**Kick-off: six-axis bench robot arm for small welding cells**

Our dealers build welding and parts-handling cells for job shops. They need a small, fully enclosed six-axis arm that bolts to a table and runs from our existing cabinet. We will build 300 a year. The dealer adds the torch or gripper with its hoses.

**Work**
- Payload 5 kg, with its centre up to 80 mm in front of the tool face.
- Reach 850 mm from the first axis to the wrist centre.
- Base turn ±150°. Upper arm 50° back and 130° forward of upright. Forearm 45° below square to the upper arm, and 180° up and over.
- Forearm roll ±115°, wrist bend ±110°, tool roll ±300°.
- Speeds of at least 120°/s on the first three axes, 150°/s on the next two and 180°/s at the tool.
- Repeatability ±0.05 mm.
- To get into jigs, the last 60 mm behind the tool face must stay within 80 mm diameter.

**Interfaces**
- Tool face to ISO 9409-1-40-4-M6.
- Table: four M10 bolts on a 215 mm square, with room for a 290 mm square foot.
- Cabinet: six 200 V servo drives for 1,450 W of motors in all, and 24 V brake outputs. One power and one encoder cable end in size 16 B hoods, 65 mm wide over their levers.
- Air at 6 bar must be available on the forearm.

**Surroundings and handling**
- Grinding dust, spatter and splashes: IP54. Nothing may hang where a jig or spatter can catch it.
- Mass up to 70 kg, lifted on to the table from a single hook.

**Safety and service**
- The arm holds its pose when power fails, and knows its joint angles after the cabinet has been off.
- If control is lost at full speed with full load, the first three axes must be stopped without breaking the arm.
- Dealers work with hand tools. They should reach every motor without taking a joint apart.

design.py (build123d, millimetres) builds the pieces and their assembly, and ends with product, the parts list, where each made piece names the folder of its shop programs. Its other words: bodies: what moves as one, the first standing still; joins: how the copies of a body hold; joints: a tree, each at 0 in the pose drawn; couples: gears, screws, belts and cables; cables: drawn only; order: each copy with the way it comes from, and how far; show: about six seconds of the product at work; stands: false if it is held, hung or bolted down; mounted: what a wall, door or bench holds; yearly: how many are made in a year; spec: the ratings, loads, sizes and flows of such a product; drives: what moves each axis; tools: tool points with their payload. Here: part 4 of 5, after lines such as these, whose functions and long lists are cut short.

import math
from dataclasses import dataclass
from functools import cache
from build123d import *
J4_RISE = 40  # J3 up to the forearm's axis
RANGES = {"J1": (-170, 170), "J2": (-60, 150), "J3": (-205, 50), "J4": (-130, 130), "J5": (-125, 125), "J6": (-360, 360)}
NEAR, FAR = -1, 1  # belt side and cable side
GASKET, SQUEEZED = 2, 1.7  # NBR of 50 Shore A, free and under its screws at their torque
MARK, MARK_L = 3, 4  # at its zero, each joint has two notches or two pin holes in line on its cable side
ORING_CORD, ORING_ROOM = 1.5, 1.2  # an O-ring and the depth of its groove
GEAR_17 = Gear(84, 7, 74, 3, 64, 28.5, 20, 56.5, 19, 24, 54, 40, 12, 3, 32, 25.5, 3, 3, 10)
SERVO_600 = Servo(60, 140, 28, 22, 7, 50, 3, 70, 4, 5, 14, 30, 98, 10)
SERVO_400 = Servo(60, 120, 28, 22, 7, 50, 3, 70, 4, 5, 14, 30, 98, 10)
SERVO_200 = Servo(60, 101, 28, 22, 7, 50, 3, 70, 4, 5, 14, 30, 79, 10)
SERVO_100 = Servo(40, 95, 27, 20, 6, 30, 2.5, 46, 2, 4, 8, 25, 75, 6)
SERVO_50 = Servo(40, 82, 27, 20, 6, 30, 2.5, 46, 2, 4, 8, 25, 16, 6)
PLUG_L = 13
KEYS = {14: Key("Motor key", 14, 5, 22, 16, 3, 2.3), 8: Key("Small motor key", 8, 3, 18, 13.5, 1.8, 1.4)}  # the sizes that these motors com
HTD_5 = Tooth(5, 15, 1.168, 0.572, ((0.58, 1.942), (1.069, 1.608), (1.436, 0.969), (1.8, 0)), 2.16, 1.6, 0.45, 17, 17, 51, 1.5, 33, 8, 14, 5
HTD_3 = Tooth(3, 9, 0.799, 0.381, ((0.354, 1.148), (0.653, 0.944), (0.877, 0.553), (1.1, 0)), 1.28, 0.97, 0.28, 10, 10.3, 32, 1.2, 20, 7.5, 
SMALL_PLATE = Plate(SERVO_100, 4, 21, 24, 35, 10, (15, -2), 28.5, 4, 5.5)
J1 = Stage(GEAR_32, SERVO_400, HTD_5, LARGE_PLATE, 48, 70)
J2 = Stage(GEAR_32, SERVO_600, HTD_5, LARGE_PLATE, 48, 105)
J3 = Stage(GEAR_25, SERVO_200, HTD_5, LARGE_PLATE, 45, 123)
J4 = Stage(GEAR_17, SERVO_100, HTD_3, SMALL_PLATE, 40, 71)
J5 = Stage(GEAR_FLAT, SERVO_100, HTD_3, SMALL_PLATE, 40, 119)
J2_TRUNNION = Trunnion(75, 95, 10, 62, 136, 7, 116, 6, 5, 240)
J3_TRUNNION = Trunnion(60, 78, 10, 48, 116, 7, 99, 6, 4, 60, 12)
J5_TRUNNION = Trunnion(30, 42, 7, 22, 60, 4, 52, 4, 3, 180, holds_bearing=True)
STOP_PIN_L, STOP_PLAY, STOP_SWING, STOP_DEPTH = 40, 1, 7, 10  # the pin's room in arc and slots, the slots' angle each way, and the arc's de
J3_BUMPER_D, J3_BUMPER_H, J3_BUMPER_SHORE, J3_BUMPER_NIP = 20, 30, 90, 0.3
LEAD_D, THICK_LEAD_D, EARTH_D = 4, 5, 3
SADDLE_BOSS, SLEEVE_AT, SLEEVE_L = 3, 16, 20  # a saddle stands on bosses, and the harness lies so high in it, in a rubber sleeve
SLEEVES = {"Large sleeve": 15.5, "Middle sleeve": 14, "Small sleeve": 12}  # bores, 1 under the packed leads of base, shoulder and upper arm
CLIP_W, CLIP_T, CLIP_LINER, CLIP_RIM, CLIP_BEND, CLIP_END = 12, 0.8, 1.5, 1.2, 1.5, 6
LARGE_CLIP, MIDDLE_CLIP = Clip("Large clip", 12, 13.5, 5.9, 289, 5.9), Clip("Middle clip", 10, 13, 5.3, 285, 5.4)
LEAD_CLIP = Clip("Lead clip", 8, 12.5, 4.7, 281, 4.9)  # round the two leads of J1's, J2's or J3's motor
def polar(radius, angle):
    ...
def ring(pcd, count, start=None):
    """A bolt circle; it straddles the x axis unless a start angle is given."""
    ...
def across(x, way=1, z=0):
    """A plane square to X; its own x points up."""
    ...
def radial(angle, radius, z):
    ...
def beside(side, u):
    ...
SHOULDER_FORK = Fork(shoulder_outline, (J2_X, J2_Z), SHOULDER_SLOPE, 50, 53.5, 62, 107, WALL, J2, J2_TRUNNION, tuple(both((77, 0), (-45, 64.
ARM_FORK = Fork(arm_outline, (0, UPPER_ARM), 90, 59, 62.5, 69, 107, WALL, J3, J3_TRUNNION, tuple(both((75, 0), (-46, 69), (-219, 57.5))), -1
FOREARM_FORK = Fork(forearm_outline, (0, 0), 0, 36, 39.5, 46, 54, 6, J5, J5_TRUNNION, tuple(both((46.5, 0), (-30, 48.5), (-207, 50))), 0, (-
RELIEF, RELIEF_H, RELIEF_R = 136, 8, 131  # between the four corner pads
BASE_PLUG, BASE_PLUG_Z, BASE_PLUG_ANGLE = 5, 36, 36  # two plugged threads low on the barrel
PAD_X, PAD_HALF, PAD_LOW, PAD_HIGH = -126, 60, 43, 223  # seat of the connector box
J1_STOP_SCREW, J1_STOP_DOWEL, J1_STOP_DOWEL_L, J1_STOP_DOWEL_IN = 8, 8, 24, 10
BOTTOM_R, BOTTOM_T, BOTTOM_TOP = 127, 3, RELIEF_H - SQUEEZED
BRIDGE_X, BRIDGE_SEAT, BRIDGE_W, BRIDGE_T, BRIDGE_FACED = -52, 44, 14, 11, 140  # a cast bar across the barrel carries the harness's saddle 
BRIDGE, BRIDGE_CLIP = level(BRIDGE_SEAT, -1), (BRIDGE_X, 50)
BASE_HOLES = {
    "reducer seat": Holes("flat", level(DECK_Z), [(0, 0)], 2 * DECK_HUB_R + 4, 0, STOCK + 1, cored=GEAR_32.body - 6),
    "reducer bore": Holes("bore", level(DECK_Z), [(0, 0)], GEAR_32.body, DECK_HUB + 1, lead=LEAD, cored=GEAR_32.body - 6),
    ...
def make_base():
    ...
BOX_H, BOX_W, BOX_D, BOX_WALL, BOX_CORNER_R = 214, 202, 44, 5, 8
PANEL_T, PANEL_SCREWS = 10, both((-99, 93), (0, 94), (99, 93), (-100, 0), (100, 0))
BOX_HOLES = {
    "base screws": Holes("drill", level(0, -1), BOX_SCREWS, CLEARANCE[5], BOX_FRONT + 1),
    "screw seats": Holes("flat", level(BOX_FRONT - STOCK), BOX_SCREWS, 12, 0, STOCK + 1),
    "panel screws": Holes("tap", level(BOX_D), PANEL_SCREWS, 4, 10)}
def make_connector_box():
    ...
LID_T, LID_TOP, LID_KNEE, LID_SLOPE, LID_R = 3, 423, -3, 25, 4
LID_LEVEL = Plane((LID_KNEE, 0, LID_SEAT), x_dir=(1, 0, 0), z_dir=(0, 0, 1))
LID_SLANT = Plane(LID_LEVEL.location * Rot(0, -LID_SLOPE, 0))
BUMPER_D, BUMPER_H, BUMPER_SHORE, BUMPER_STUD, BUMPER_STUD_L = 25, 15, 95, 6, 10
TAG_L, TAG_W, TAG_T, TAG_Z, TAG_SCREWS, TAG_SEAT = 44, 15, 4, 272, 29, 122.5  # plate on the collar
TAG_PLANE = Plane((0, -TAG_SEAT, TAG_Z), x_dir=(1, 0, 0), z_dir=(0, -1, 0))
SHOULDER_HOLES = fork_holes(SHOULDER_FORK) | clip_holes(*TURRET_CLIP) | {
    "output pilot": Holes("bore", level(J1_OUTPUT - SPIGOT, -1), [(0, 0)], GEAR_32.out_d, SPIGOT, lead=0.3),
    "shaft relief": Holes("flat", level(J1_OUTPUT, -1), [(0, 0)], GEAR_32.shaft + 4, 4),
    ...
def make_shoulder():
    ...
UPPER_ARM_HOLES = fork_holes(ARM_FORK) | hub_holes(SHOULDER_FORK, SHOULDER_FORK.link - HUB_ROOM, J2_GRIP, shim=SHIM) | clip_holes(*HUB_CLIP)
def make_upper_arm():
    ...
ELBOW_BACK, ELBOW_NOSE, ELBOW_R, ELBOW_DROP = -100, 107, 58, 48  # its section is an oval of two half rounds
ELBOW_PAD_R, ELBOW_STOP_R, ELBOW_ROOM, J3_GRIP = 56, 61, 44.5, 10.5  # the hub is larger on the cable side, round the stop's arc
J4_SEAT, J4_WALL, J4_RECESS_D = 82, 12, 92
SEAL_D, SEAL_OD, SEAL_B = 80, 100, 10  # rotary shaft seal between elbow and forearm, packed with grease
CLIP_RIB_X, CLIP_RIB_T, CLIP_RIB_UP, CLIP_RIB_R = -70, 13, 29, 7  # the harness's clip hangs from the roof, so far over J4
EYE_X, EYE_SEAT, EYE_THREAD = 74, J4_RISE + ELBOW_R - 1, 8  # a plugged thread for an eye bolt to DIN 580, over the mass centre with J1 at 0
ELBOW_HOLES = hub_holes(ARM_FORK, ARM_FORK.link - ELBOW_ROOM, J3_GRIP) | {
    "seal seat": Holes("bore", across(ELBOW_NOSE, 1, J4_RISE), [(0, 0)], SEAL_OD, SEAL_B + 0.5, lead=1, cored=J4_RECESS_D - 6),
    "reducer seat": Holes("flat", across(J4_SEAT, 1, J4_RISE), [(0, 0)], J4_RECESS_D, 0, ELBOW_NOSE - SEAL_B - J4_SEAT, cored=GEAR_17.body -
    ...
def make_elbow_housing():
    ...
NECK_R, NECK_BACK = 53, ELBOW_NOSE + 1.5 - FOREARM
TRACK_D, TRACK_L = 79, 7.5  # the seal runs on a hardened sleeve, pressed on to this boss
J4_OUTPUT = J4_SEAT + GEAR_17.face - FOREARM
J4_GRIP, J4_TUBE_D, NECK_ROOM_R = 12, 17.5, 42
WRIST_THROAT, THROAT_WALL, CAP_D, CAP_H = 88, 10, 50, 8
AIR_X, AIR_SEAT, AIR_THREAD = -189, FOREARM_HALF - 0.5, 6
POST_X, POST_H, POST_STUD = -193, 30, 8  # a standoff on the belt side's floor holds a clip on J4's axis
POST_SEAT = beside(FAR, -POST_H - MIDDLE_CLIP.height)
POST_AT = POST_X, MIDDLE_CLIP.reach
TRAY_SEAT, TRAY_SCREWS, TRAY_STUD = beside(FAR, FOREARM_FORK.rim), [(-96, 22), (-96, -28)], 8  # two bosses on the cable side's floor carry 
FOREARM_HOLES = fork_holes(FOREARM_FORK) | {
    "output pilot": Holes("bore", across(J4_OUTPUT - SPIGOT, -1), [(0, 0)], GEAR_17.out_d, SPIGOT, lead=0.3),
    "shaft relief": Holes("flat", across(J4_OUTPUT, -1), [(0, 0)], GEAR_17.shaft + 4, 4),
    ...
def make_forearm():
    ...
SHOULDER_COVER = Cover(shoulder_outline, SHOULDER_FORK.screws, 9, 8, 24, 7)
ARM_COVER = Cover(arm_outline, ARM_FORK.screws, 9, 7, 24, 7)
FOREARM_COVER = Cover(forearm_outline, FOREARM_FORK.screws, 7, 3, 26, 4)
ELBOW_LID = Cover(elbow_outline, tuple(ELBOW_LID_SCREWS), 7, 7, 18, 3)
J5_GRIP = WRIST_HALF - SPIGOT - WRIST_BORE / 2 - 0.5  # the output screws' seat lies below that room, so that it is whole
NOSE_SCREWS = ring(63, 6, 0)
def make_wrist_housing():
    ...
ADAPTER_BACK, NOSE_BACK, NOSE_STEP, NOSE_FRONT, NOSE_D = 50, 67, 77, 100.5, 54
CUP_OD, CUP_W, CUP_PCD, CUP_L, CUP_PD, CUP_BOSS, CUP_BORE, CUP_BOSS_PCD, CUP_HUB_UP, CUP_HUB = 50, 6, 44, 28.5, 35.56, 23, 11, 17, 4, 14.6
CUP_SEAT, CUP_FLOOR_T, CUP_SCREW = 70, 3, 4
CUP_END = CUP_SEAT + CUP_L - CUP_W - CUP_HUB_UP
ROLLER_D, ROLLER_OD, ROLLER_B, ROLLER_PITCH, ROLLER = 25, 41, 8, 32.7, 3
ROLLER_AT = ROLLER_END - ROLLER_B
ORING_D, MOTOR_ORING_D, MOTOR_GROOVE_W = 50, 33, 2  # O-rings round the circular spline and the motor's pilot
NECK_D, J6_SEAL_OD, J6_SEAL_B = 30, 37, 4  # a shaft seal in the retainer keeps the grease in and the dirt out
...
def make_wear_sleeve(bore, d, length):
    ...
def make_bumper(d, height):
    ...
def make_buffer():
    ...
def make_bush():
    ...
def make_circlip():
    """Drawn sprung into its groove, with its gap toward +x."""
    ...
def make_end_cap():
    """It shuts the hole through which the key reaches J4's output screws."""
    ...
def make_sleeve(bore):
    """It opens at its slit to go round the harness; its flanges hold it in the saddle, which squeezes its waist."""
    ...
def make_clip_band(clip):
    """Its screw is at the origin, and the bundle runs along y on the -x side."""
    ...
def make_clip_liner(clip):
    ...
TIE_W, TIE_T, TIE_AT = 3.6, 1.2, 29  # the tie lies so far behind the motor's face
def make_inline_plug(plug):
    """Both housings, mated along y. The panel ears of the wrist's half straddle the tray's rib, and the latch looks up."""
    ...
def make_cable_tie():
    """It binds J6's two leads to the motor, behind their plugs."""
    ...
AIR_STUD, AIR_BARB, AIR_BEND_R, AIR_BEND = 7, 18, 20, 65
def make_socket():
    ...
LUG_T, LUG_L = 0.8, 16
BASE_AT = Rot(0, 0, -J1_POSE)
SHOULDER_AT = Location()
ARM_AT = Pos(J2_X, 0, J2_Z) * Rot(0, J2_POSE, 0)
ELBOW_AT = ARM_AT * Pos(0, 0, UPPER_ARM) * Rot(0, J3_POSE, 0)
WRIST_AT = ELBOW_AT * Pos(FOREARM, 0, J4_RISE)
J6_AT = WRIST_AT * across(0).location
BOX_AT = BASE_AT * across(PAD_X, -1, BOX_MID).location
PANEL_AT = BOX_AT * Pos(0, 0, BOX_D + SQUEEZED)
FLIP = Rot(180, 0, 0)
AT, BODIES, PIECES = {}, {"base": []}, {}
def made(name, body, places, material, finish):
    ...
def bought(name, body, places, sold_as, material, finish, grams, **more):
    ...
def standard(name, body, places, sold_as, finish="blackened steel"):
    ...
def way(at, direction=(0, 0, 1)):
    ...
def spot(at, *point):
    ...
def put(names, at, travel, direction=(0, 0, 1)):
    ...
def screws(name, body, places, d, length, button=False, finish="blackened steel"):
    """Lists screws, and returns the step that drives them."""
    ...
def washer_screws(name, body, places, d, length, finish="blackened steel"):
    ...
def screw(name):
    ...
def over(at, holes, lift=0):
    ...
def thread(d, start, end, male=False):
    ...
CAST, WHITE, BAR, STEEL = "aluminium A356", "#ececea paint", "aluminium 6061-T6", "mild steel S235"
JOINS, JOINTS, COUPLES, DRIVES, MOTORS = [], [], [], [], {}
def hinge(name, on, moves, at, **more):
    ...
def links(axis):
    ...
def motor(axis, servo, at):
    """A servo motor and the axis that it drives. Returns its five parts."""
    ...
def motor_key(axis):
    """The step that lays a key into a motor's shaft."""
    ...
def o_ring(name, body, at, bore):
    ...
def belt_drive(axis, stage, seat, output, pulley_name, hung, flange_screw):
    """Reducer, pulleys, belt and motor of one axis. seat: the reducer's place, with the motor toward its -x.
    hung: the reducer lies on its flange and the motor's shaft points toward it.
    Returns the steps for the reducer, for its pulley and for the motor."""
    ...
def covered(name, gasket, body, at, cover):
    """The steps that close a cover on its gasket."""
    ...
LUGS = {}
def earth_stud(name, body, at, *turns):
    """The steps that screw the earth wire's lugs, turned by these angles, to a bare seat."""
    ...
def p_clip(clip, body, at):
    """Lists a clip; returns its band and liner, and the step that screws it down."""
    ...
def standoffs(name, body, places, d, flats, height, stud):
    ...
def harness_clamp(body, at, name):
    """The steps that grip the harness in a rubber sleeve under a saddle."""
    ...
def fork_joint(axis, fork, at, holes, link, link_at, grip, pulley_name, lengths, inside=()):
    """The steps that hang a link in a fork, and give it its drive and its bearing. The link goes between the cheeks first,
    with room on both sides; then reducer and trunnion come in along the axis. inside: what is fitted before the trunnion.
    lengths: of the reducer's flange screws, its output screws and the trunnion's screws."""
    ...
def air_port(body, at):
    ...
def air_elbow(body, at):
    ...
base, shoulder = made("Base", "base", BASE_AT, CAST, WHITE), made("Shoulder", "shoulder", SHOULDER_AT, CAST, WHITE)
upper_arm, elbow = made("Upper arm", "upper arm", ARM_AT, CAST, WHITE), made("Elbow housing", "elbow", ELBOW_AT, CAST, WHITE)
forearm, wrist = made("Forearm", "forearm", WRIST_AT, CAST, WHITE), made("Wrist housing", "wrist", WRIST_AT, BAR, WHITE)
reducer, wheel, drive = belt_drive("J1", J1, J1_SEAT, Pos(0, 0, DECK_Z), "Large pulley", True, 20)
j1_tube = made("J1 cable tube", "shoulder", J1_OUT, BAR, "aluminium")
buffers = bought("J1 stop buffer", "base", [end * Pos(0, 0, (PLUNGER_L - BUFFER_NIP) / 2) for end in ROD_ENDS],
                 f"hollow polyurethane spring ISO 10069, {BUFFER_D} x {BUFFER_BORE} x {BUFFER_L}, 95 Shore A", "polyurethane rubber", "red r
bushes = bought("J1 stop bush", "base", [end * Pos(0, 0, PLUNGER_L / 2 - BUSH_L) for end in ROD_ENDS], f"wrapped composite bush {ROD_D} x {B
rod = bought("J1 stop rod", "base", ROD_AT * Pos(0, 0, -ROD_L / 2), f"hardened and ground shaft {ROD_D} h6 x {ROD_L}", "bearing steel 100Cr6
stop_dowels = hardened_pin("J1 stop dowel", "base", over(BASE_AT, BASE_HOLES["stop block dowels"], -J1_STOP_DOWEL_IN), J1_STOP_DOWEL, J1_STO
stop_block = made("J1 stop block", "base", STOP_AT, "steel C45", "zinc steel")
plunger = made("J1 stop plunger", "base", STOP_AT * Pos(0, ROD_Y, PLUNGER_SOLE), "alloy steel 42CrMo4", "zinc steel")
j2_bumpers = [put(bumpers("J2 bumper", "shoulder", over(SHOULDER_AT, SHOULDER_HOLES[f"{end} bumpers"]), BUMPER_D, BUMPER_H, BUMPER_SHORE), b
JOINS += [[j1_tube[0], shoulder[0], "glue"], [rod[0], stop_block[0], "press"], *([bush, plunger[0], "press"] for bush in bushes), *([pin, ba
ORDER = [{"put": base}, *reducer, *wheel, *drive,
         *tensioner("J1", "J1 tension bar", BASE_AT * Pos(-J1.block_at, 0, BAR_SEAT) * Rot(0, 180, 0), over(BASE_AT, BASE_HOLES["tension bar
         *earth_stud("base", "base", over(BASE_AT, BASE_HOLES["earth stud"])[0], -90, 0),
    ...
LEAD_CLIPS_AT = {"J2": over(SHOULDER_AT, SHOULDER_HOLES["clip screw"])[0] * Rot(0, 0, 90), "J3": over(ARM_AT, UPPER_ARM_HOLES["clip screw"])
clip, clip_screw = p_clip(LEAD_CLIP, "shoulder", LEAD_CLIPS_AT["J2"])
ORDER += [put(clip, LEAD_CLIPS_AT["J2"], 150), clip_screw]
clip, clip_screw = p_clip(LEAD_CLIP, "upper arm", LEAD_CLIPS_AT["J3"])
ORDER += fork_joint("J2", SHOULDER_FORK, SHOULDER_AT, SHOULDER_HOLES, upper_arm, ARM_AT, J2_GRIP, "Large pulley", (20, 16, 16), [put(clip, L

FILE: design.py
J4_AT, J4_OUT = ELBOW_AT * across(J4_SEAT, 1, J4_RISE).location, WRIST_AT * across(J4_OUTPUT).location
reducer, wheel, drive = belt_drive("J4", J4, J4_AT, J4_AT, "Small pulley", True, 12)
seal = bought("J4 shaft seal", "elbow", J4_AT * Pos(0, 0, ELBOW_NOSE - J4_SEAT - SEAL_B - 0.5), f"rotary shaft seal {SEAL_D} x {SEAL_OD} x {SEAL_B}, type A, nbr", "rubber", "black rubber", 62)
cam_at, clip_at = over(ELBOW_AT, ELBOW_HOLES["cam screw"])[0], over(ELBOW_AT, ELBOW_HOLES["clip screw"])[0]
clip, clip_screw = p_clip(LARGE_CLIP, "elbow", clip_at)
ORDER += [{"group": "elbow", "steps": [{"put": elbow}, *reducer, *wheel, put(seal, J4_AT, 20),
                                       put(standard("Lifting plug", "elbow", over(ELBOW_AT, ELBOW_HOLES["eye thread"]), f"ISO4026 M{EYE_THREAD}x10", "stainless steel"), ELBOW_AT, 15)]},
          *fork_joint("J3", ARM_FORK, ARM_AT, UPPER_ARM_HOLES, ["@elbow"], ELBOW_AT, J3_GRIP, "Elbow pulley", (16, 16, 14)), *drive,
          put(made("Tension cam", "elbow", cam_at * Rot(0, 0, 90), STEEL, "zinc steel"), cam_at, 150), washer_screws("Cam screw", "elbow", [cam_at * Pos(0, 0, SMALL_PLATE.thick)], 4, 12),
          *earth_stud("elbow", "elbow", over(ELBOW_AT, ELBOW_HOLES["earth stud"])[0], 0, -90), put(clip, clip_at, 40), clip_screw]
j4_tube = made("J4 cable tube", "forearm", J4_OUT, BAR, "aluminium")
track = bought("J4 wear sleeve", "forearm", WRIST_AT * across(NECK_BACK - TRACK_L).location, f"shaft wear sleeve {TRACK_D} x {SEAL_D} x {TRACK_L}, hardened and plunge-ground", "stainless steel 420", "ground steel", 7)
plug = bought("End cap", "forearm", WRIST_AT * across(-WRIST_THROAT - 1).location, f"sealing end cap {CAP_D} x {CAP_H}, nbr", "rubber", "black rubber", 16)
JOINS += [[seal[0], elbow[0], "press"], [j4_tube[0], forearm[0], "glue"], [track[0], forearm[0], "press"], [plug[0], forearm[0], "press"]]
ORDER += [{"group": "forearm", "steps": [{"put": forearm}, put(j4_tube + track, J4_OUT * FLIP, 30)]}, put(["@forearm"], J4_OUT, 100),
          screws("J4 output screw", "forearm", [J4_OUT * Pos(*p, J4_GRIP) for p in ring(GEAR_17.out_pcd, 12)], 3, 16), put(plug, J4_OUT, 20)]

# J6, whose motor goes into the wrist with its leads plugged and tied, and J5, whose cable tube, bearing and trunnion then go over those leads
hinge("J6", "wrist", "flange", J6_AT, range=list(RANGES["J6"]))
CUP_SET, ROLLERS = "strain wave reducer, cup component set 14, 80 to 1, 7.8 N m, bored 8", f"crossed roller bearing {ROLLER_D} x {ROLLER_OD} x {ROLLER_B}, split outer ring, 3.83 kN"
J6_BACK, J6_MOTOR_AT = J6_AT * FLIP, J6_AT * Pos(0, 0, ADAPTER_BACK) * Rot(0, 0, J6_MOTOR_TURN)
flange = made("Tool flange", "flange", J6_AT, "stainless steel 303", "stainless steel")
rollers = [*bought("J6 bearing outer ring", "wrist", J6_AT * Pos(0, 0, ROLLER_AT), ROLLERS, "bearing steel", "ground steel", 29), *bought("J6 bearing inner ring", "flange", J6_AT * Pos(0, 0, ROLLER_AT), ROLLERS, "bearing steel", "ground steel", 21)]
flexspline = bought("J6 flexspline", "flange", J6_AT, CUP_SET, "alloy steel", "bright steel", 18, flexible=True)
wave = bought("J6 wave generator", "J6 rotor", J6_AT, CUP_SET, "bearing steel", "bright steel", 27, threads=[thread(3, (*polar(SERVO_50.shaft / 2, a), SET_AT), (*polar(CUP_HUB / 2, a), SET_AT)) for a in SET_ANGLES])
COUPLES.append({"follows": "J6 rotor", "drive": "J6", "ratio": -80, "between": [wave[0], flexspline[0]], "unit": True})
set_at = [J6_AT * radial(a, SERVO_50.shaft / 2 - DIMPLE + 4, SET_AT).location for a in SET_ANGLES]
port_at = [J6_AT * ADAPTER.holes[f"grease port at {a}"].plane.location * Pos(0, 0, -0.2) for a in SET_ANGLES]
j6_motor = motor("J6", SERVO_50, J6_MOTOR_AT)
tie = bought("Cable tie", "wrist", J6_MOTOR_AT * Pos(0, 0, -TIE_AT), f"cable tie {TIE_W} x 200, nylon, 180 N", "pa66", "natural white nylon", 1, flexible=True)
retainer = made("Bearing retainer", "wrist", J6_AT, "steel C45", "blackened steel")
seal = bought("J6 shaft seal", "wrist", J6_AT * Pos(0, 0, J6_SEAL_AT), f"rotary shaft seal {NECK_D} x {J6_SEAL_OD} x {J6_SEAL_B}, with dust lip, nbr", "rubber", "black rubber", 2)
track = bought("J6 wear sleeve", "flange", J6_AT * Pos(0, 0, FLANGE_BACK - J6_TRACK_L), f"shaft wear sleeve {J6_TRACK_D} x {NECK_D} x {J6_TRACK_L}, hardened and plunge-ground", "stainless steel 420", "ground steel", 2)
JOINS += [[tie[0], j6_motor[0], "tie"], [seal[0], retainer[0], "press"], [track[0], flange[0], "press"]]
ORDER += [{"group": "J6 gear", "steps": [
              {"put": made("Wrist nose", "wrist", J6_AT, BAR, WHITE)}, put(rollers, J6_AT, 20),
              {"group": "retainer", "steps": [{"put": retainer}, put(seal, J6_AT, 10)]},
              {"group": "flange", "steps": [{"put": flange}, put(track, J6_BACK, 30)]},
              put(["@retainer"], J6_AT, 10),
              screws("Retainer screw", "wrist", over(J6_AT, RETAINER.holes["head seats"], -RETAINER.holes["head seats"].depth), 2, 6),
              put(["@flange"], J6_AT, 30), put(made("Clamp ring", "flange", J6_AT, "steel C45", "blackened steel"), J6_BACK, 40), put(flexspline, J6_BACK, 40),
              screws("Flexspline screw", "flange", [J6_AT * Pos(*p, CUP_END - CUP_FLOOR_T) * FLIP for p in ring(CUP_BOSS_PCD, 6, 0)], CUP_SCREW, 12),
              put(bought("J6 circular spline", "wrist", J6_AT, CUP_SET, "cast iron", "grey steel", 45), J6_BACK, 20),
              screws("Spline screw", "wrist", over(J6_AT, NOSE.holes["spline screws"], CUP_W), 3, 12),
              put(o_ring("J6 O-ring", "wrist", J6_AT * Pos(0, 0, NOSE_BACK + ORING_ROOM / 2), ORING_D), J6_BACK, 20)]},
          {"group": "J6 motor", "steps": [
              {"put": j6_motor}, motor_key("J6"), {"put": tie, "in_place": "tied"},
              put(o_ring("J6 motor O-ring", "wrist", J6_AT * Pos(0, 0, ADAPTER_BACK + ORING_ROOM / 2), MOTOR_ORING_D), J6_AT, 30), put(made("Motor adapter", "wrist", J6_AT, BAR, WHITE), J6_AT, 40),
              screws("J6 motor screw", "wrist", [J6_MOTOR_AT * Pos(*p, -SERVO_50.flange) * FLIP for p in SERVO_50.holes], 4, 12), put(wave, J6_AT, 30),
              *[put(standard("Wave generator set screw", "J6 rotor", at, "ISO4026 M3x4"), at, 35) for at in set_at],
              *[put(standard("Grease plug", "wrist", at, "ISO4026 M4x5", "stainless steel"), at, 8) for at in port_at]]}]
hand = [put(["@J6 motor"], J6_AT, 110), put(["@J6 gear"], J6_AT, 40), screws("Nose screw", "wrist", [J6_AT * Pos(*p, NOSE_STEP) for p in NOSE_SCREWS], 3, 30, finish="stainless steel"),
        put(made("J5 cable tube", "wrist", WRIST_AT * beside(FAR, 0).location, "PA12", "white plastic"), WRIST_AT * beside(FAR, 0).location, 60)]
ORDER += fork_joint("J5", FOREARM_FORK, WRIST_AT, FOREARM_HOLES, wrist, WRIST_AT, J5_GRIP, "Small pulley", (12, 10, 10), hand)

# the forearm's clip, and the tray with J6's two plugs
post_at = WRIST_AT * POST_SEAT.location * Pos(*POST_AT) * Rot(0, 0, 90)
clip, clip_screw = p_clip(MIDDLE_CLIP, "forearm", post_at * Pos(0, 0, POST_H))
TRAY_AT = WRIST_AT * TRAY_SEAT.location
DRUM_AT, TRAY_LID_AT = TRAY_AT * Rot(0, 0, DRUM_TURN), TRAY_AT * Pos(0, 0, TRAY_T + TRAY_H)
inlines = [bought(plug.name, "forearm", TRAY_AT * Pos(plug.x, 0, TRAY_T), f"keyed inline plug and socket, Micro-Fit 3.0, {plug.poles} poles, 600 V 5 A, with latch and panel ears", "PA6", "black plastic", 3)[0] for plug in INLINES]
ORDER += [put(standoffs("Clip standoff", "forearm", post_at, *CLIP_STANDOFF), post_at, 90), put(clip, post_at, 70), clip_screw,
          put(made("Cable tray", "forearm", TRAY_AT, "PA12", "white plastic"), TRAY_AT, 30),
          put(standoffs("Tray standoff", "forearm", over(WRIST_AT, FOREARM_HOLES["tray screws"], TRAY_T), *TRAY_STANDOFF), TRAY_AT, 30),
          put(made("Cable drum", "wrist", DRUM_AT, "PA12", "white plastic"), TRAY_AT, 30), put(inlines, TRAY_AT, 30),
          {"put": made("Tray lid", "forearm", TRAY_LID_AT, "acetal (POM)", "white plastic"), "path": [way(TRAY_AT, move) for move in ((-HOOK_LAP - 1, 0, 0), (0, 0, 30))]},
          screws("Tray screw", "forearm", [TRAY_LID_AT * Pos(*p, TRAY_T) for p in TRAY_SCREWS], 3, 8, True, "zinc steel")]

# connector box, lids and covers
PANEL_IN, PANEL_OUT = PANEL_AT * FLIP, PANEL_AT * Pos(0, 0, PANEL_T)
BOARD_PLACE, CELL_LID_AT = PANEL_AT * Pos(BOARD_AT, 0, -STANDOFF_H - BOARD_T), PANEL_OUT * Pos(BOARD_AT, 0, 0)
CELL_LID_WAY = [way(PANEL_AT, move) for move in ((0, 0, 5), (-12, 0, 0), (0, 0, 30))]  # out from under the power plug's levers, which stay shut
J1_CLIP_AT = over(BASE_AT, BASE_HOLES["clip screw"])[0] * Rot(0, 0, -90)
clip, clip_screw = p_clip(LEAD_CLIP, "base", J1_CLIP_AT)
SOCKET = "heavy-duty connector size 16 B, bulkhead housing with flange gasket and coded 40-pin insert, "
ORDER += [{"group": "connector box", "steps": [
              {"put": made("Connector box", "base", BOX_AT, CAST, WHITE)},
              put(made("Box gasket", "base", BOX_AT * Pos(0, 0, (SQUEEZED - GASKET) / 2), "rubber NBR", "light grey rubber"), BOX_AT * FLIP, 10)]},
          put(["@connector box"], BOX_AT, 30), screws("Box screw", "base", over(BOX_AT, BOX_HOLES["screw seats"]), 5, 16),
          {"group": "connector plate", "steps": [
              {"put": made("Connector plate", "base", PANEL_AT, "aluminium 5052-H32", WHITE)},
              put(bought("Power socket", "base", PANEL_OUT * Pos(SOCKETS[0], 0, 0), SOCKET + "250 V 10 A", "aluminium", "grey paint", 260)
                  + bought("Encoder socket", "base", PANEL_OUT * Pos(SOCKETS[1], 0, 0), SOCKET + "gold contacts", "aluminium", "grey paint", 260), PANEL_AT, 30),
              screws("Socket screw", "base", over(PANEL_AT, PANEL_HOLES["socket screws"], SOCKET_FLANGE), 4, 10),
              air_elbow("base", PANEL_OUT * Pos(*AIR_IN_AT) * Rot(0, 0, 180)),
              *earth_stud("plate", "base", PANEL_AT * Pos(*EARTH_AT) * FLIP, -90, 0),
              put(standoffs("Standoff", "base", [BOARD_PLACE * Pos(*p, BOARD_T + STANDOFF_H) * FLIP for p in BOARD_SCREWS], *BOARD_STANDOFF), PANEL_IN, 10),
              put(made("Battery board", "base", BOARD_PLACE, "FR4", "green"), PANEL_IN, 10),
              screws("Board screw", "base", [BOARD_PLACE * Pos(*p) * FLIP for p in BOARD_SCREWS], 3, 6, finish="zinc steel")]},
          put(made("Connector gasket", "base", PANEL_AT * Pos(0, 0, -(SQUEEZED + GASKET) / 2), "rubber NBR", "light grey rubber"), PANEL_AT, 20),
          put(["@connector plate"], PANEL_AT, 50), screws("Connector plate screw", "base", over(BOX_AT, BOX_HOLES["panel screws"], SQUEEZED + PANEL_T), 4, 20, True, "stainless steel"),
          {"put": made("Battery gasket", "base", CELL_LID_AT * Pos(0, 0, (SQUEEZED - GASKET) / 2), "rubber NBR", "light grey rubber"), "path": CELL_LID_WAY},
          {"put": made("Battery lid", "base", CELL_LID_AT * Pos(0, 0, SQUEEZED), "aluminium 5052-H32", WHITE), "path": CELL_LID_WAY},
          screws("Lid screw", "base", over(PANEL_AT, PANEL_HOLES["battery lid screws"], SQUEEZED + CELL_LID_T), 3, 10, True, "stainless steel"),
          *harness_clamp("base", BASE_AT * BRIDGE.location * Pos(BRIDGE_X, 0, 0), "Large sleeve"), put(clip, J1_CLIP_AT, 60), clip_screw,
          put(made("Bottom gasket", "base", BASE_AT * Pos(0, 0, RELIEF_H - (SQUEEZED + GASKET) / 2), "rubber NBR", "light grey rubber"), FLIP, 20),
          put(made("Bottom plate", "base", BASE_AT * Pos(0, 0, BOTTOM_TOP - BOTTOM_T), "galvanised steel DX51D", "zinc steel"), FLIP, 20),
          screws("Bottom plate screw", "base", over(BASE_AT, BASE_HOLES["bottom plate screws"], SQUEEZED + BOTTOM_T), 4, 10, True, "zinc steel"),
          put(made("Shoulder lid gasket", "shoulder", LID_LEVEL.location, "rubber NBR", "light grey rubber"), LID_SLANT.location, 150),
          put(made("Shoulder lid", "shoulder", LID_LEVEL.location, "aluminium 5052-H32", WHITE), LID_SLANT.location, 150),
          *[screws("Lid screw", "shoulder", over(SHOULDER_AT, SHOULDER_HOLES[f"{part} lid screws"], SQUEEZED + LID_T), 3, 10, True, "stainless steel") for part in ("level", "slant")],
          put(made("Collar plate", "shoulder", TAG_PLANE.location, STEEL, WHITE), TAG_PLANE.location, 10),
          screws("Collar plate screw", "shoulder", over(SHOULDER_AT, SHOULDER_HOLES["collar plate screws"], TAG_T), 3, 10, True),
          air_port("forearm", WRIST_AT * Pos(AIR_X, 0, AIR_SEAT)),
          *covered("Elbow lid", "Elbow gasket", "elbow", ELBOW_AT * across(ELBOW_BACK, -1, J4_RISE).location, ELBOW_LID)]
for link, at, fork, cover in (("Shoulder", SHOULDER_AT, SHOULDER_FORK, SHOULDER_COVER), ("Upper arm", ARM_AT, ARM_FORK, ARM_COVER), ("Forearm", WRIST_AT, FOREARM_FORK, FOREARM_COVER)):
    for side in (NEAR, FAR):
        ORDER += covered(f"{link} cover", f"{link} gasket", link.lower(), at * fork.plane(side, fork.rim).location, cover)


# ---------------------------------------------------------------- harness
TRUNK_R = 24
BASE_LAY, SLACK_X, SLACK_Z, DROP_X = BRIDGE_SEAT - SLEEVE_AT, -40, 74, -95  # an S in the base lets the connector plate come out with its leads on
SHOULDER_LAY, ARM_LAY = (fork.floor + fork.stand + SLEEVE_AT for fork in (SHOULDER_FORK, ARM_FORK))
ELBOW_LAY_X, ELBOW_LAY_Z, CLIP_HALF = CLIP_RIB_X - LARGE_CLIP.height, J4_RISE + CLIP_RIB_UP - LARGE_CLIP.reach, CLIP_W / 2 + CLIP_RIM


def run(body, at, *points):
    return [(body, Vector(spot(at, *point))) for point in points]


# Every link grips the harness and its own motor's leads, so that each joint twists a free length, and no plug takes any of it.
SHOULDER_FAR, ARM_FAR = SHOULDER_FORK.plane(FAR).location, ARM_AT * ARM_FORK.plane(FAR).location
TRUNK = {  # stretch: the first motor whose leads it still holds, and its corners
    "base": ("J2", run("base", BASE_AT, (SLACK_X, 0, 135), (SLACK_X, 0, SLACK_Z), (DROP_X, 0, SLACK_Z), (DROP_X, 0, BASE_LAY), (0, 0, BASE_LAY)) + run("shoulder", SHOULDER_AT, (0, 0, 284))),
    "turret": ("J3", run("shoulder", SHOULDER_AT, (0, 0, 301)) + run("shoulder", SHOULDER_FAR, (-205, 0, 36), (-205, 0, SHOULDER_LAY))),
    "shoulder": ("J3", run("shoulder", SHOULDER_FAR, (SHOULDER_FORK.saddle - 16, 0, SHOULDER_LAY), (0, 0, SHOULDER_LAY)) + run("upper arm", ARM_AT, (0, -5, 0), (0, -5, 45))),
    "hub": ("J4", run("upper arm", ARM_AT, (0, -5, 60), (0, 22, 100), (0, ARM_LAY, 175))),
    "upper arm": ("J4", run("upper arm", ARM_FAR, (ARM_FORK.saddle - 16, 0, ARM_LAY), (0, 0, ARM_LAY)) + run("elbow", ELBOW_AT, (0, 30, 0), *((ELBOW_LAY_X, y, ELBOW_LAY_Z) for y in (32, CLIP_HALF, -CLIP_HALF, -32)))),
    "turn": ("J5", run("elbow", ELBOW_AT, (-35, -30, J4_RISE + 5))),
    "elbow": ("J5", run("elbow", ELBOW_AT, (-5, 0, J4_RISE), (20, 0, J4_RISE)) + run("forearm", WRIST_AT, (POST_X + CLIP_HALF, 0, 0), (POST_X + CLIP_HALF + 8, 0, 0)))}
GRIPS = dict(zip(("J2", "J3", "J4", "J5"), (*SLEEVES.values(), MIDDLE_CLIP.d)))  # the bore that squeezes each bundle
LEAVES = {"J2": "base", "J3": "shoulder", "J4": "upper arm", "J5": "elbow", "J6": "elbow"}  # the last stretch of a motor's leads


def lead_d(axis, kind):
    return THICK_LEAD_D if MOTORS[axis][0].frame == 60 and not kind else LEAD_D


def lay(lead, first):
    """A lead's place in a packed bundle: the earth wire and the thick leads in the middle, and the others round them."""
    leads = [(axis, kind) for axis in reversed(RANGES) if axis >= first for kind in (0, 1)]
    core, outer = ["earth", *(k for k in leads if lead_d(*k) > LEAD_D)], ["air", *(k for k in leads if lead_d(*k) == LEAD_D)]
    group, pcd = (core, THICK_LEAD_D * (len(core) > 1)) if lead in core else (outer, GRIPS[first] + 1 - LEAD_D)
    return ring(pcd, len(group), 0)[group.index(lead)]


def bundled(lead, start, end):
    """One lead's corners in the trunk, from one stretch to another."""
    names = list(TRUNK)
    corners = [(name, *corner) for name in names[:names.index(end) + 1] for corner in TRUNK[name][1]]
    heading, out = (corners[1][2] - corners[0][2]).normalized(), []
    sides = [Vector(way(BASE_AT, side)) for side in ((1, 0, 0), (0, 1, 0))]
    for (name, body, point), (*_, after) in zip(corners, corners[1:] + corners[-1:]):
        turned_to = (after - point).normalized() if (after - point).length else heading
        mitre, (u, v) = heading + turned_to, lay(lead, TRUNK[name][0])
        shift = sides[0] * u + sides[1] * v
        out += [(body, point + shift - heading * (shift.dot(mitre) / heading.dot(mitre)))] * (names.index(name) >= names.index(start))
        sides, heading = [side - mitre * (2 * side.dot(mitre) / mitre.dot(mitre)) for side in sides], turned_to
    return out

def cable(d, finish, corners):
    """A cable along corners, each rounded as widely as its legs allow."""
    legs = [b[1] - a[1] for a, b in zip(corners, corners[1:])]
    bends = [0, *(math.tan(math.radians(a.get_angle(b)) / 2) for a, b in zip(legs, legs[1:])), 0]
    through = [(*corners[0], legs[0])]
    for k in range(1, len(legs)):
        body, point = corners[k]
        reach = bends[k] * min(TRUNK_R, *(0.98 * legs[n].length / max(bends[n] + bends[n + 1], 1e-6) for n in (k - 1, k)))
        through += [(body, point - legs[k - 1].normalized() * reach, legs[k - 1]), (body, point + legs[k].normalized() * reach, legs[k])][:1 + (reach > 0.5)]
    through.append((*corners[-1], legs[-1]))
    through = [p for p, before in zip(through, [None, *through]) if not before or (p[1] - before[1]).length > 2 or p is through[-1]]
    return laid(d, finish, through)


def laid(d, finish, through):
    return {"d": d, "finish": finish, "through": [[body, [round(v, 2) for v in point], [round(v, 4) for v in heading.normalized()]] for body, point, heading in through]}


LEAD_COLOURS = "orange rubber", "green rubber"
APPROACH = {"J1": 16, "J2": 24, "J3": 20, "J4": 18, "J5": 14}  # straight length before a motor's plugs


def clipped(axis, side):
    """From the trunk through a motor's own clip: J2's leads lie one on the other, and J1's and J3's side by side."""
    x, z, apart = -LEAD_CLIP.reach, LEAD_CLIP.height, side * LEAD_CLIP.d / 4
    if axis == "J1":
        y, low = x - BRIDGE_CLIP[1] + apart, BRIDGE_SEAT - z
        points = [(SLACK_X, SLACK_Z + 45), (SLACK_X, SLACK_Z), (BRIDGE_X - 32, SLACK_Z), (BRIDGE_X - 32, low), (BRIDGE_X + 35, low)]
        return run("base", BASE_AT, *((u, y, w) for u, w in points), (20, side * plug_offset(SERVO_400), low))
    if axis == "J2":
        points = [(-6, -60), (-44, 30), (0, 30), (0, CLIP_HALF), (0, -CLIP_HALF), (0, -25)]
        return run("shoulder", LEAD_CLIPS_AT[axis], *((x + u, v, z + apart) for u, v in points))
    return run("upper arm", LEAD_CLIPS_AT[axis], (x - apart, 18, 60), *((x - apart, v, z) for v in (26, CLIP_HALF, -CLIP_HALF, -24)))


def motor_leads(axis):
    """Power with brake, and encoder: from their sockets in the base to the motor's plugs, or to J6's inline plugs."""
    (servo, at), body, leads = MOTORS[axis], links(axis)[0], []
    for kind, finish in enumerate(LEAD_COLOURS):
        pin, side = (int(axis[1]) - 3.5) * 8, 1 - 2 * kind
        straight_in = axis != "J1" and not kind  # the trunk's power leads meet the S at their own height
        corners = run("base", PANEL_AT, (SOCKETS[kind], pin, -SOCKET_IN), (SOCKETS[kind], pin, PAD_X - BOX_D - SLACK_X if straight_in else -SOCKET_IN - 70))
        corners += clipped(axis, side) if axis == "J1" else bundled((axis, kind), "base", LEAVES[axis])[straight_in:]
        if axis in LEAD_CLIPS_AT:
            corners = corners[:-2 if axis == "J3" else None] + clipped(axis, side)
        if axis == "J6":
            x, y, z = INLINES[kind].x, -30 - 5 * kind, TRAY_T + INLINE_H / 2
            corners += run("forearm", TRAY_AT, (-155, y, z), (x, y, z), (x, -INLINE_L / 2, z))
        else:
            corners += run(body, at, *((-servo.frame / 2 - servo.plug - out, side * plug_offset(servo), -servo.plugs_at) for out in (APPROACH[axis], 0)))
        leads.append(cable(lead_d(axis, kind), finish, corners))
    return leads


def heading(body, at, point, direction):
    return body, Vector(spot(at, *point)), Vector(way(at, direction))


def clockwise(body, at, centre, radius, start, sweep, z):
    """Points along an arc, an eighth of a turn apart at most."""
    steps = math.ceil(sweep / 45)
    angles = [start - sweep * k / steps for k in range(steps + 1)]
    return [heading(body, at, (*(c + r for c, r in zip(centre, polar(radius, angle))), z), (*polar(1, angle - 90), 0)) for angle in angles]


def j6_tail(kind):
    """J6's own lead: from its inline plug along the tray's groove, round the loop and the drum, down the tube, and under the tie to the motor."""
    x, z, low, servo = INLINES[kind].x, LEAD_LEVELS[kind], TRAY_T + INLINE_H / 2, SERVO_50
    bend, side = LEAD_BEND + z - min(LEAD_LEVELS), DRUM_SIDE - LEAD_BEND
    through = [heading("forearm", TRAY_AT, (x, INLINE_L / 2, low), (0, 1, 0)), heading("forearm", TRAY_AT, (x, GROOVE_R - 15, low), (0, 1, 0)), heading("forearm", TRAY_AT, (x + 15, GROOVE_R, z), (1, 0, 0)),
               *clockwise("forearm", TRAY_AT, (0, 0), GROOVE_R, 90, 180, z),
               *clockwise("forearm", TRAY_AT, (LOOP_X, (WOUND_R - GROOVE_R) / 2), (WOUND_R + GROOVE_R) / 2, -90, 180, z),
               *clockwise("forearm", TRAY_AT, (0, 0), WOUND_R, 90, DRUM_WRAP, z)[:-1],
               *clockwise("wrist", DRUM_AT, (DRUM_RUN, DRUM_SIDE), LEAD_BEND, DRUM_MOUTH, 90 + DRUM_MOUTH, z),
               heading("wrist", DRUM_AT, (DRUM_RUN - bend, side, z - bend), (0, 0, -1))]
    u, v, _ = (TRAY_AT.inverse() * Pos(through[-1][1])).position
    lying, apart, at = (servo.frame + LEAD_D) / 2, (1 - 2 * kind) * plug_offset(servo), WRIST_AT * beside(FAR, 0).location
    through += [heading("wrist", at, (u, v, lying + LEAD_BEND), (0, 0, -1)), heading("wrist", at, (u + LEAD_BEND, v, lying), (1, 0, 0)),
                heading("wrist", at, (ADAPTER_BACK - servo.plugs_at - PLUG_L / 2, apart, lying), (1, 0, 0))]
    return laid(LEAD_D, LEAD_COLOURS[kind], through)


def lug(name, k, out=10):
    """The corners at which a wire leaves one of a stud's lugs."""
    return run("base" if name == "plate" else name, LUGS[name][k], (LUG_L, 0, 2.5), (LUG_L + out, 0, 2.5))


EARTH_WIRES = [
    lug("plate", 0, 8) + run("base", LUGS["plate"][0], (LUG_L + 12, 0, 28), (46, 0, 28), (46, 0, SOCKET_IN)),
    lug("plate", 1, 20) + run("base", PANEL_AT, (20, EARTH_AT[1], -25), (20, -18, -25), (20, -18, -80)) + lug("base", 0, 14)[::-1],
    lug("base", 1) + run("base", BASE_AT, (SLACK_X, -10, 165)) + bundled("earth", "base", "turret") + lug("shoulder", 0, 20)[::-1],
    lug("shoulder", 1, 26) + bundled("earth", "shoulder", "hub")[:-1] + run("upper arm", ARM_FAR, (-232, 0, ARM_LAY - 4)) + lug("upper arm", 0, 24)[::-1],
    lug("upper arm", 1, 26) + bundled("earth", "upper arm", "upper arm") + run("elbow", ELBOW_AT, (-45, -20, 72), (0, 30, 62)) + lug("elbow", 0, 20)[::-1],
    lug("elbow", 1, 19) + run("elbow", ELBOW_AT, (-28, 0, 20), (-28, 0, J4_RISE)) + bundled("earth", "elbow", "elbow") + run("forearm", WRIST_AT, (-166, 58, -10)) + lug("forearm", 0, 22)[::-1]]
BATTERY_WAY = [(BOARD_PLUG[0], BOARD_T), (BOARD_PLUG[0], 16), (BOARD_W / 2 + 3, 16), (BOARD_W / 2 + 3, 2), (SOCKETS[1] - BOARD_AT, 2), (SOCKETS[1] - BOARD_AT, BOARD_T + STANDOFF_H - SOCKET_IN)]

# Supply rails, all from the cabinet, 1.6 kVA in all:
#   motors: six drives, 3 x 200 V; J1 2.8 A (peak 9.8), J2 3.8 A (9.8), J3 1.5 A (5.5), J4, J5 1.1 A (3.9), J6 0.7 A (2.4); power socket, orange leads of 3 x 0.5 mm2 (J1 to J3) or 3 x 0.25.
#   brakes: 24 V, 0.3 A each, from each drive's brake output, by a pair in the same orange lead. They close without power.
#   encoders: 5 V, 0.1 A each, and a serial pair to each drive; encoder socket, green leads.
#   back-up: 3.6 V, 0.3 mA in all, from the battery board, through its diodes and fuse, to the encoder socket, and on by a pair in each green lead.
#   earth: 1.5 mm2 from the power socket to the connector plate's stud, and on to a stud in each casting as far as the forearm; a core of 0.75 mm2 in each orange lead earths its motor, and J6's the wrist.
#   J6 has two inline plugs of 600 V 5 A that can't be crossed: 6 poles for the phases, earth and brake, and 8 for the encoder's three pairs and its screen.
#   Their crimped contacts go into the housings after the leads are threaded.
# Each drive limits its motor's current and trips on overload.
# The stop buttons are on the cabinet and the pendant: they cut the drives' torque and the brakes' 24 V.
CABLES = [*(lead for axis in RANGES for lead in motor_leads(axis)), j6_tail(0), j6_tail(1),
          cable(LEAD_D, "blue plastic", run("base", PANEL_AT, (*AIR_IN_AT, PANEL_T - AIR_BARB), (*AIR_IN_AT, -25), (10, 12, -25), (10, 0, PAD_X - BOX_D - SLACK_X)) + bundled("air", "base", "elbow")[1:-1]
                + run("forearm", WRIST_AT, (-164, 0, -1), (-164, 0, 25), (AIR_X, 0, 25), (AIR_X, 0, AIR_SEAT - AIR_BARB))),
          *(cable(1.6, finish, run("base", BOARD_PLACE, *((x, y, z) for x, z in BATTERY_WAY)))
            for finish, y in (("red plastic", BOARD_PLUG[1]), ("black plastic", BOARD_PLUG[1] + 2.5))),
          *(cable(EARTH_D, "green-yellow plastic", corners) for corners in EARTH_WIRES)]

if __name__ == "__main__":
    assembly = Compound(children=[
        AT["Base"][0] * make_base(),  # Base-1
        AT["Shoulder"][0] * make_shoulder(),  # Shoulder-1
        AT["Upper arm"][0] * make_upper_arm(),  # Upper arm-1
        AT["Elbow housing"][0] * make_elbow_housing(),  # Elbow housing-1
        AT["Forearm"][0] * make_forearm(),  # Forearm-1
        AT["Wrist housing"][0] * make_wrist_housing(),  # Wrist housing-1
        AT["J1 reducer housing"][0] * make_reducer_housing(J1.gear),  # J1 reducer housing-1
        AT["J1 reducer output"][0] * make_reducer_output(J1.gear),  # J1 reducer output-1
        AT["J1 reducer input"][0] * make_reducer_input(J1.gear),  # J1 reducer input-1
        *[at * dowel(J1.gear.dowel, J1.gear.dowel_l) for at in AT["J1 dowel"]],  # J1 dowel
        AT["J1 reducer O-ring"][0] * make_o_ring(J1.gear.o_ring),  # J1 reducer O-ring-1
        *[at * screw("J1 reducer screw") for at in AT["J1 reducer screw"]],  # J1 reducer screw
        *[at * make_large_pulley() for at in AT["Large pulley"]],  # Large pulley
        *[at * screw("J1 pulley screw") for at in AT["J1 pulley screw"]],  # J1 pulley screw
        AT["J1 motor stator"][0] * make_motor_stator(SERVO_400),  # J1 motor stator-1
        AT["J1 motor rotor"][0] * make_motor_rotor(SERVO_400),  # J1 motor rotor-1
        AT["J1 motor brake"][0] * make_motor_brake(SERVO_400),  # J1 motor brake-1
        AT["J1 motor encoder"][0] * make_motor_encoder(SERVO_400),  # J1 motor encoder-1
        AT["J1 motor plugs"][0] * make_motor_plugs(SERVO_400),  # J1 motor plugs-1
        *[at * make_large_motor_plate() for at in AT["Large motor plate"]],  # Large motor plate
        *[at * screw("J1 motor screw") for at in AT["J1 motor screw"]],  # J1 motor screw
        *[at * make_key(KEYS[HTD_5.bore]) for at in AT["Motor key"]],  # Motor key
        *[at * make_key(KEYS[HTD_3.bore]) for at in AT["Small motor key"]],  # Small motor key
        AT["J1 motor pulley"][0] * make_motor_pulley(J1.tooth),  # J1 motor pulley-1
        AT["J1 pulley set screws"][0] * make_pulley_set_screws(J1.tooth),  # J1 pulley set screws-1
        AT["J1 belt"][0] * make_belt(J1),  # J1 belt-1
        *[at * screw("J1 plate screw") for at in AT["J1 plate screw"]],  # J1 plate screw
        AT["J1 tension bar"][0] * make_j1_tension_bar(),  # J1 tension bar-1
        *[at * screw("Tension bar screw") for at in AT["Tension bar screw"]],  # Tension bar screw
        *[at * set_screw(BASE_PLUG, 6) for at in AT["Base plug"]],  # Base plug
        AT["J1 stop block"][0] * make_j1_stop_block(),  # J1 stop block-1
        AT["J1 stop plunger"][0] * make_j1_stop_plunger(),  # J1 stop plunger-1
        AT["J1 stop rod"][0] * dowel(ROD_D, ROD_L),  # J1 stop rod-1
        *[at * make_bush() for at in AT["J1 stop bush"]],  # J1 stop bush
        *[at * dowel(J1_STOP_DOWEL, J1_STOP_DOWEL_L) for at in AT["J1 stop dowel"]],  # J1 stop dowel
        *[at * make_buffer() for at in AT["J1 stop buffer"]],  # J1 stop buffer
        *[at * screw("J1 stop screw") for at in AT["J1 stop screw"]],  # J1 stop screw
        *[at * make_bumper(BUMPER_D, BUMPER_H) for at in AT["J2 bumper"]],  # J2 bumper
        AT["J1 cable tube"][0] * make_j1_cable_tube(),  # J1 cable tube-1
        *[at * screw("J1 output screw") for at in AT["J1 output screw"]],  # J1 output screw
        AT["J2 reducer housing"][0] * make_reducer_housing(J2.gear),  # J2 reducer housing-1
        AT["J2 reducer output"][0] * make_reducer_output(J2.gear),  # J2 reducer output-1
        AT["J2 reducer input"][0] * make_reducer_input(J2.gear),  # J2 reducer input-1
        *[at * dowel(J2.gear.dowel, J2.gear.dowel_l) for at in AT["J2 dowel"]],  # J2 dowel
        AT["J2 friction shim"][0] * make_friction_shim(),  # J2 friction shim-1
        AT["J2 reducer O-ring"][0] * make_o_ring(J2.gear.o_ring),  # J2 reducer O-ring-1
        *[at * screw("J2 reducer screw") for at in AT["J2 reducer screw"]],  # J2 reducer screw
        *[at * screw("J2 pulley screw") for at in AT["J2 pulley screw"]],  # J2 pulley screw
        AT["J2 motor stator"][0] * make_motor_stator(SERVO_600),  # J2 motor stator-1
        AT["J2 motor rotor"][0] * make_motor_rotor(SERVO_600),  # J2 motor rotor-1
        AT["J2 motor brake"][0] * make_motor_brake(SERVO_600),  # J2 motor brake-1
        AT["J2 motor encoder"][0] * make_motor_encoder(SERVO_600),  # J2 motor encoder-1
        AT["J2 motor plugs"][0] * make_motor_plugs(SERVO_600),  # J2 motor plugs-1
        *[at * screw("J2 motor screw") for at in AT["J2 motor screw"]],  # J2 motor screw
        AT["J2 motor pulley"][0] * make_motor_pulley(J2.tooth),  # J2 motor pulley-1
        AT["J2 pulley set screws"][0] * make_pulley_set_screws(J2.tooth),  # J2 pulley set screws-1
        AT["J2 belt"][0] * make_belt(J2),  # J2 belt-1
        *[at * screw("J2 plate screw") for at in AT["J2 plate screw"]],  # J2 plate screw
        *[at * screw("J2 output screw") for at in AT["J2 output screw"]],  # J2 output screw
        AT["J2 bearing outer ring"][0] * make_bearing_outer(J2_TRUNNION),  # J2 bearing outer ring-1
        AT["J2 bearing inner ring"][0] * make_bearing_inner(J2_TRUNNION),  # J2 bearing inner ring-1
        AT["J2 trunnion"][0] * make_j2_trunnion(),  # J2 trunnion-1
        *[at * screw("J2 trunnion screw") for at in AT["J2 trunnion screw"]],  # J2 trunnion screw
        *[at * set_screw(MARK + 1, 4) for at in AT["Zero plug"]],  # Zero plug
        *[at * screw("Jack screw") for at in AT["Jack screw"]],  # Jack screw
        *[at * make_tension_block() for at in AT["Tension block"]],  # Tension block
        *[at * make_lock_nut() for at in AT["Lock nut"]],  # Lock nut
        *[at * screw("Tension block screw") for at in AT["Tension block screw"]],  # Tension block screw
        *[at * make_harness_saddle() for at in AT["Harness saddle"]],  # Harness saddle
        *[at * make_sleeve(SLEEVES["Large sleeve"]) for at in AT["Large sleeve"]],  # Large sleeve
        *[at * make_sleeve(SLEEVES["Middle sleeve"]) for at in AT["Middle sleeve"]],  # Middle sleeve
        *[at * screw("Saddle screw") for at in AT["Saddle screw"]],  # Saddle screw
        AT["J4 reducer housing"][0] * make_reducer_housing(J4.gear),  # J4 reducer housing-1
        AT["J4 reducer output"][0] * make_reducer_output(J4.gear),  # J4 reducer output-1
        AT["J4 reducer input"][0] * make_reducer_input(J4.gear),  # J4 reducer input-1
        *[at * dowel(J4.gear.dowel, J4.gear.dowel_l) for at in AT["J4 dowel"]],  # J4 dowel
        *[at * screw("J4 reducer screw") for at in AT["J4 reducer screw"]],  # J4 reducer screw
        *[at * make_small_pulley() for at in AT["Small pulley"]],  # Small pulley
        *[at * screw("J4 pulley screw") for at in AT["J4 pulley screw"]],  # J4 pulley screw
        AT["J4 motor stator"][0] * make_motor_stator(SERVO_100),  # J4 motor stator-1
        AT["J4 motor rotor"][0] * make_motor_rotor(SERVO_100),  # J4 motor rotor-1
        AT["J4 motor brake"][0] * make_motor_brake(SERVO_100),  # J4 motor brake-1
        AT["J4 motor encoder"][0] * make_motor_encoder(SERVO_100),  # J4 motor encoder-1
        AT["J4 motor plugs"][0] * make_motor_plugs(SERVO_100),  # J4 motor plugs-1
        *[at * make_small_motor_plate() for at in AT["Small motor plate"]],  # Small motor plate
        *[at * screw("J4 motor screw") for at in AT["J4 motor screw"]],  # J4 motor screw
        AT["J4 motor pulley"][0] * make_motor_pulley(J4.tooth),  # J4 motor pulley-1
        AT["J4 pulley set screws"][0] * make_pulley_set_screws(J4.tooth),  # J4 pulley set screws-1
        AT["J4 belt"][0] * make_belt(J4),  # J4 belt-1
        *[at * screw("J4 plate screw") for at in AT["J4 plate screw"]],  # J4 plate screw
        AT["J4 shaft seal"][0] * make_shaft_seal(),  # J4 shaft seal-1
        AT["J4 wear sleeve"][0] * make_wear_sleeve(TRACK_D, SEAL_D, TRACK_L),  # J4 wear sleeve-1
        AT["Tension cam"][0] * make_tension_cam(),  # Tension cam-1
        *[at * screw("Cam screw") for at in AT["Cam screw"]],  # Cam screw
        *[at * set_screw(EYE_THREAD, 10) for at in AT["Lifting plug"]],  # Lifting plug
        AT["J3 reducer housing"][0] * make_reducer_housing(J3.gear),  # J3 reducer housing-1
        AT["J3 reducer output"][0] * make_reducer_output(J3.gear),  # J3 reducer output-1
        AT["J3 reducer input"][0] * make_reducer_input(J3.gear),  # J3 reducer input-1
        *[at * dowel(J3.gear.dowel, J3.gear.dowel_l) for at in AT["J3 dowel"]],  # J3 dowel
        AT["J3 reducer O-ring"][0] * make_o_ring(J3.gear.o_ring),  # J3 reducer O-ring-1
        *[at * screw("J3 reducer screw") for at in AT["J3 reducer screw"]],  # J3 reducer screw
        AT["Elbow pulley"][0] * make_elbow_pulley(),  # Elbow pulley-1
        *[at * screw("J3 pulley screw") for at in AT["J3 pulley screw"]],  # J3 pulley screw
        AT["J3 motor stator"][0] * make_motor_stator(SERVO_200),  # J3 motor stator-1
        AT["J3 motor rotor"][0] * make_motor_rotor(SERVO_200),  # J3 motor rotor-1
        AT["J3 motor brake"][0] * make_motor_brake(SERVO_200),  # J3 motor brake-1
        AT["J3 motor encoder"][0] * make_motor_encoder(SERVO_200),  # J3 motor encoder-1
        AT["J3 motor plugs"][0] * make_motor_plugs(SERVO_200),  # J3 motor plugs-1
        *[at * screw("J3 motor screw") for at in AT["J3 motor screw"]],  # J3 motor screw
        AT["J3 motor pulley"][0] * make_motor_pulley(J3.tooth),  # J3 motor pulley-1
        AT["J3 pulley set screws"][0] * make_pulley_set_screws(J3.tooth),  # J3 pulley set screws-1
        AT["J3 belt"][0] * make_belt(J3),  # J3 belt-1
        *[at * screw("J3 plate screw") for at in AT["J3 plate screw"]],  # J3 plate screw
        *[at * screw("J3 output screw") for at in AT["J3 output screw"]],  # J3 output screw
        AT["J3 bearing outer ring"][0] * make_bearing_outer(J3_TRUNNION),  # J3 bearing outer ring-1
        AT["J3 bearing inner ring"][0] * make_bearing_inner(J3_TRUNNION),  # J3 bearing inner ring-1
        AT["J3 trunnion"][0] * make_j3_trunnion(),  # J3 trunnion-1
        AT["J3 stop lever"][0] * make_j3_stop_lever(),  # J3 stop lever-1
        AT["J3 stop pin"][0] * dowel(J3_TRUNNION.stop, STOP_PIN_L),  # J3 stop pin-1
        AT["Lever circlip"][0] * make_circlip(),  # Lever circlip-1
        *[at * make_bumper(J3_BUMPER_D, J3_BUMPER_H) for at in AT["J3 bumper"]],  # J3 bumper
        *[at * screw("J3 trunnion screw") for at in AT["J3 trunnion screw"]],  # J3 trunnion screw
        *[at * make_sleeve(SLEEVES["Small sleeve"]) for at in AT["Small sleeve"]],  # Small sleeve
        AT["J4 cable tube"][0] * make_j4_cable_tube(),  # J4 cable tube-1
        AT["End cap"][0] * make_end_cap(),  # End cap-1
        *[at * screw("J4 output screw") for at in AT["J4 output screw"]],  # J4 output screw
        AT["J5 reducer housing"][0] * make_reducer_housing(J5.gear),  # J5 reducer housing-1
        AT["J5 reducer output"][0] * make_reducer_output(J5.gear),  # J5 reducer output-1
        AT["J5 reducer input"][0] * make_reducer_input(J5.gear),  # J5 reducer input-1
        *[at * dowel(J5.gear.dowel, J5.gear.dowel_l) for at in AT["J5 dowel"]],  # J5 dowel
        AT["J5 reducer O-ring"][0] * make_o_ring(J5.gear.o_ring),  # J5 reducer O-ring-1
        *[at * screw("J5 reducer screw") for at in AT["J5 reducer screw"]],  # J5 reducer screw
        *[at * screw("J5 pulley screw") for at in AT["J5 pulley screw"]],  # J5 pulley screw
        AT["J5 motor stator"][0] * make_motor_stator(SERVO_100),  # J5 motor stator-1
        AT["J5 motor rotor"][0] * make_motor_rotor(SERVO_100),  # J5 motor rotor-1
        AT["J5 motor brake"][0] * make_motor_brake(SERVO_100),  # J5 motor brake-1
        AT["J5 motor encoder"][0] * make_motor_encoder(SERVO_100),  # J5 motor encoder-1
        AT["J5 motor plugs"][0] * make_motor_plugs(SERVO_100),  # J5 motor plugs-1
        *[at * screw("J5 motor screw") for at in AT["J5 motor screw"]],  # J5 motor screw
        AT["J5 motor pulley"][0] * make_motor_pulley(J5.tooth),  # J5 motor pulley-1
        AT["J5 pulley set screws"][0] * make_pulley_set_screws(J5.tooth),  # J5 pulley set screws-1
        AT["J5 belt"][0] * make_belt(J5),  # J5 belt-1
        *[at * screw("J5 plate screw") for at in AT["J5 plate screw"]],  # J5 plate screw
        *[at * screw("J5 output screw") for at in AT["J5 output screw"]],  # J5 output screw
        AT["J5 bearing outer ring"][0] * make_bearing_outer(J5_TRUNNION),  # J5 bearing outer ring-1
        AT["J5 bearing inner ring"][0] * make_bearing_inner(J5_TRUNNION),  # J5 bearing inner ring-1
        AT["J5 trunnion"][0] * make_j5_trunnion(),  # J5 trunnion-1
        *[at * screw("J5 trunnion screw") for at in AT["J5 trunnion screw"]],  # J5 trunnion screw
        AT["Tool flange"][0] * make_tool_flange(),  # Tool flange-1
        AT["J6 bearing outer ring"][0] * make_roller_outer(),  # J6 bearing outer ring-1
        AT["J6 bearing inner ring"][0] * make_roller_inner(),  # J6 bearing inner ring-1
        AT["J6 flexspline"][0] * make_flexspline(),  # J6 flexspline-1
        AT["J6 wave generator"][0] * make_wave_generator(),  # J6 wave generator-1
        AT["Wrist nose"][0] * make_wrist_nose(),  # Wrist nose-1
        AT["Bearing retainer"][0] * make_bearing_retainer(),  # Bearing retainer-1
        AT["J6 shaft seal"][0] * make_j6_shaft_seal(),  # J6 shaft seal-1
        AT["J6 wear sleeve"][0] * make_wear_sleeve(J6_TRACK_D, NECK_D, J6_TRACK_L),  # J6 wear sleeve-1
        *[at * screw("Retainer screw") for at in AT["Retainer screw"]],  # Retainer screw
        AT["Clamp ring"][0] * make_clamp_ring(),  # Clamp ring-1
        *[at * screw("Flexspline screw") for at in AT["Flexspline screw"]],  # Flexspline screw
        AT["J6 circular spline"][0] * make_circular_spline(),  # J6 circular spline-1
        *[at * screw("Spline screw") for at in AT["Spline screw"]],  # Spline screw
        AT["J6 O-ring"][0] * make_o_ring(ORING_D),  # J6 O-ring-1
        AT["J6 motor stator"][0] * make_motor_stator(SERVO_50),  # J6 motor stator-1
        AT["J6 motor rotor"][0] * make_motor_rotor(SERVO_50),  # J6 motor rotor-1
        AT["J6 motor brake"][0] * make_motor_brake(SERVO_50),  # J6 motor brake-1
        AT["J6 motor encoder"][0] * make_motor_encoder(SERVO_50),  # J6 motor encoder-1
        AT["J6 motor plugs"][0] * make_motor_plugs(SERVO_50),  # J6 motor plugs-1
        AT["Motor adapter"][0] * make_motor_adapter(),  # Motor adapter-1
        AT["J6 motor O-ring"][0] * make_o_ring(MOTOR_ORING_D),  # J6 motor O-ring-1

        AT["Cable tie"][0] * make_cable_tie(),  # Cable tie-1
        *[at * screw("J6 motor screw") for at in AT["J6 motor screw"]],  # J6 motor screw
        *[at * set_screw(3, 4) for at in AT["Wave generator set screw"]],  # Wave generator set screw
        *[at * set_screw(4, 5) for at in AT["Grease plug"]],  # Grease plug
        *[at * screw("Nose screw") for at in AT["Nose screw"]],  # Nose screw
        *[at * make_clip_band(LARGE_CLIP) for at in AT["Large clip band"]],  # Large clip band
        *[at * make_clip_liner(LARGE_CLIP) for at in AT["Large clip liner"]],  # Large clip liner
        *[at * make_clip_band(MIDDLE_CLIP) for at in AT["Middle clip band"]],  # Middle clip band
        *[at * make_clip_liner(MIDDLE_CLIP) for at in AT["Middle clip liner"]],  # Middle clip liner
        *[at * make_clip_band(LEAD_CLIP) for at in AT["Lead clip band"]],  # Lead clip band
        *[at * make_clip_liner(LEAD_CLIP) for at in AT["Lead clip liner"]],  # Lead clip liner
        *[at * screw("Clip screw") for at in AT["Clip screw"]],  # Clip screw
        AT["Clip standoff"][0] * standoff(*CLIP_STANDOFF),  # Clip standoff-1
        AT["J5 cable tube"][0] * make_j5_cable_tube(),  # J5 cable tube-1
        AT["Cable tray"][0] * make_cable_tray(),  # Cable tray-1
        AT["Cable drum"][0] * make_cable_drum(),  # Cable drum-1
        AT["Tray lid"][0] * make_tray_lid(),  # Tray lid-1
        *[at * standoff(*TRAY_STANDOFF) for at in AT["Tray standoff"]],  # Tray standoff
        *[at * screw("Tray screw") for at in AT["Tray screw"]],  # Tray screw
        AT["J6 power plug"][0] * make_inline_plug(INLINES[0]),  # J6 power plug-1
        AT["J6 encoder plug"][0] * make_inline_plug(INLINES[1]),  # J6 encoder plug-1
        AT["Connector box"][0] * make_connector_box(),  # Connector box-1
        AT["Box gasket"][0] * make_box_gasket(),  # Box gasket-1
        *[at * screw("Box screw") for at in AT["Box screw"]],  # Box screw
        AT["Connector plate"][0] * make_connector_plate(),  # Connector plate-1
        AT["Power socket"][0] * make_socket(),  # Power socket-1
        AT["Encoder socket"][0] * make_socket(),  # Encoder socket-1
        *[at * screw("Socket screw") for at in AT["Socket screw"]],  # Socket screw
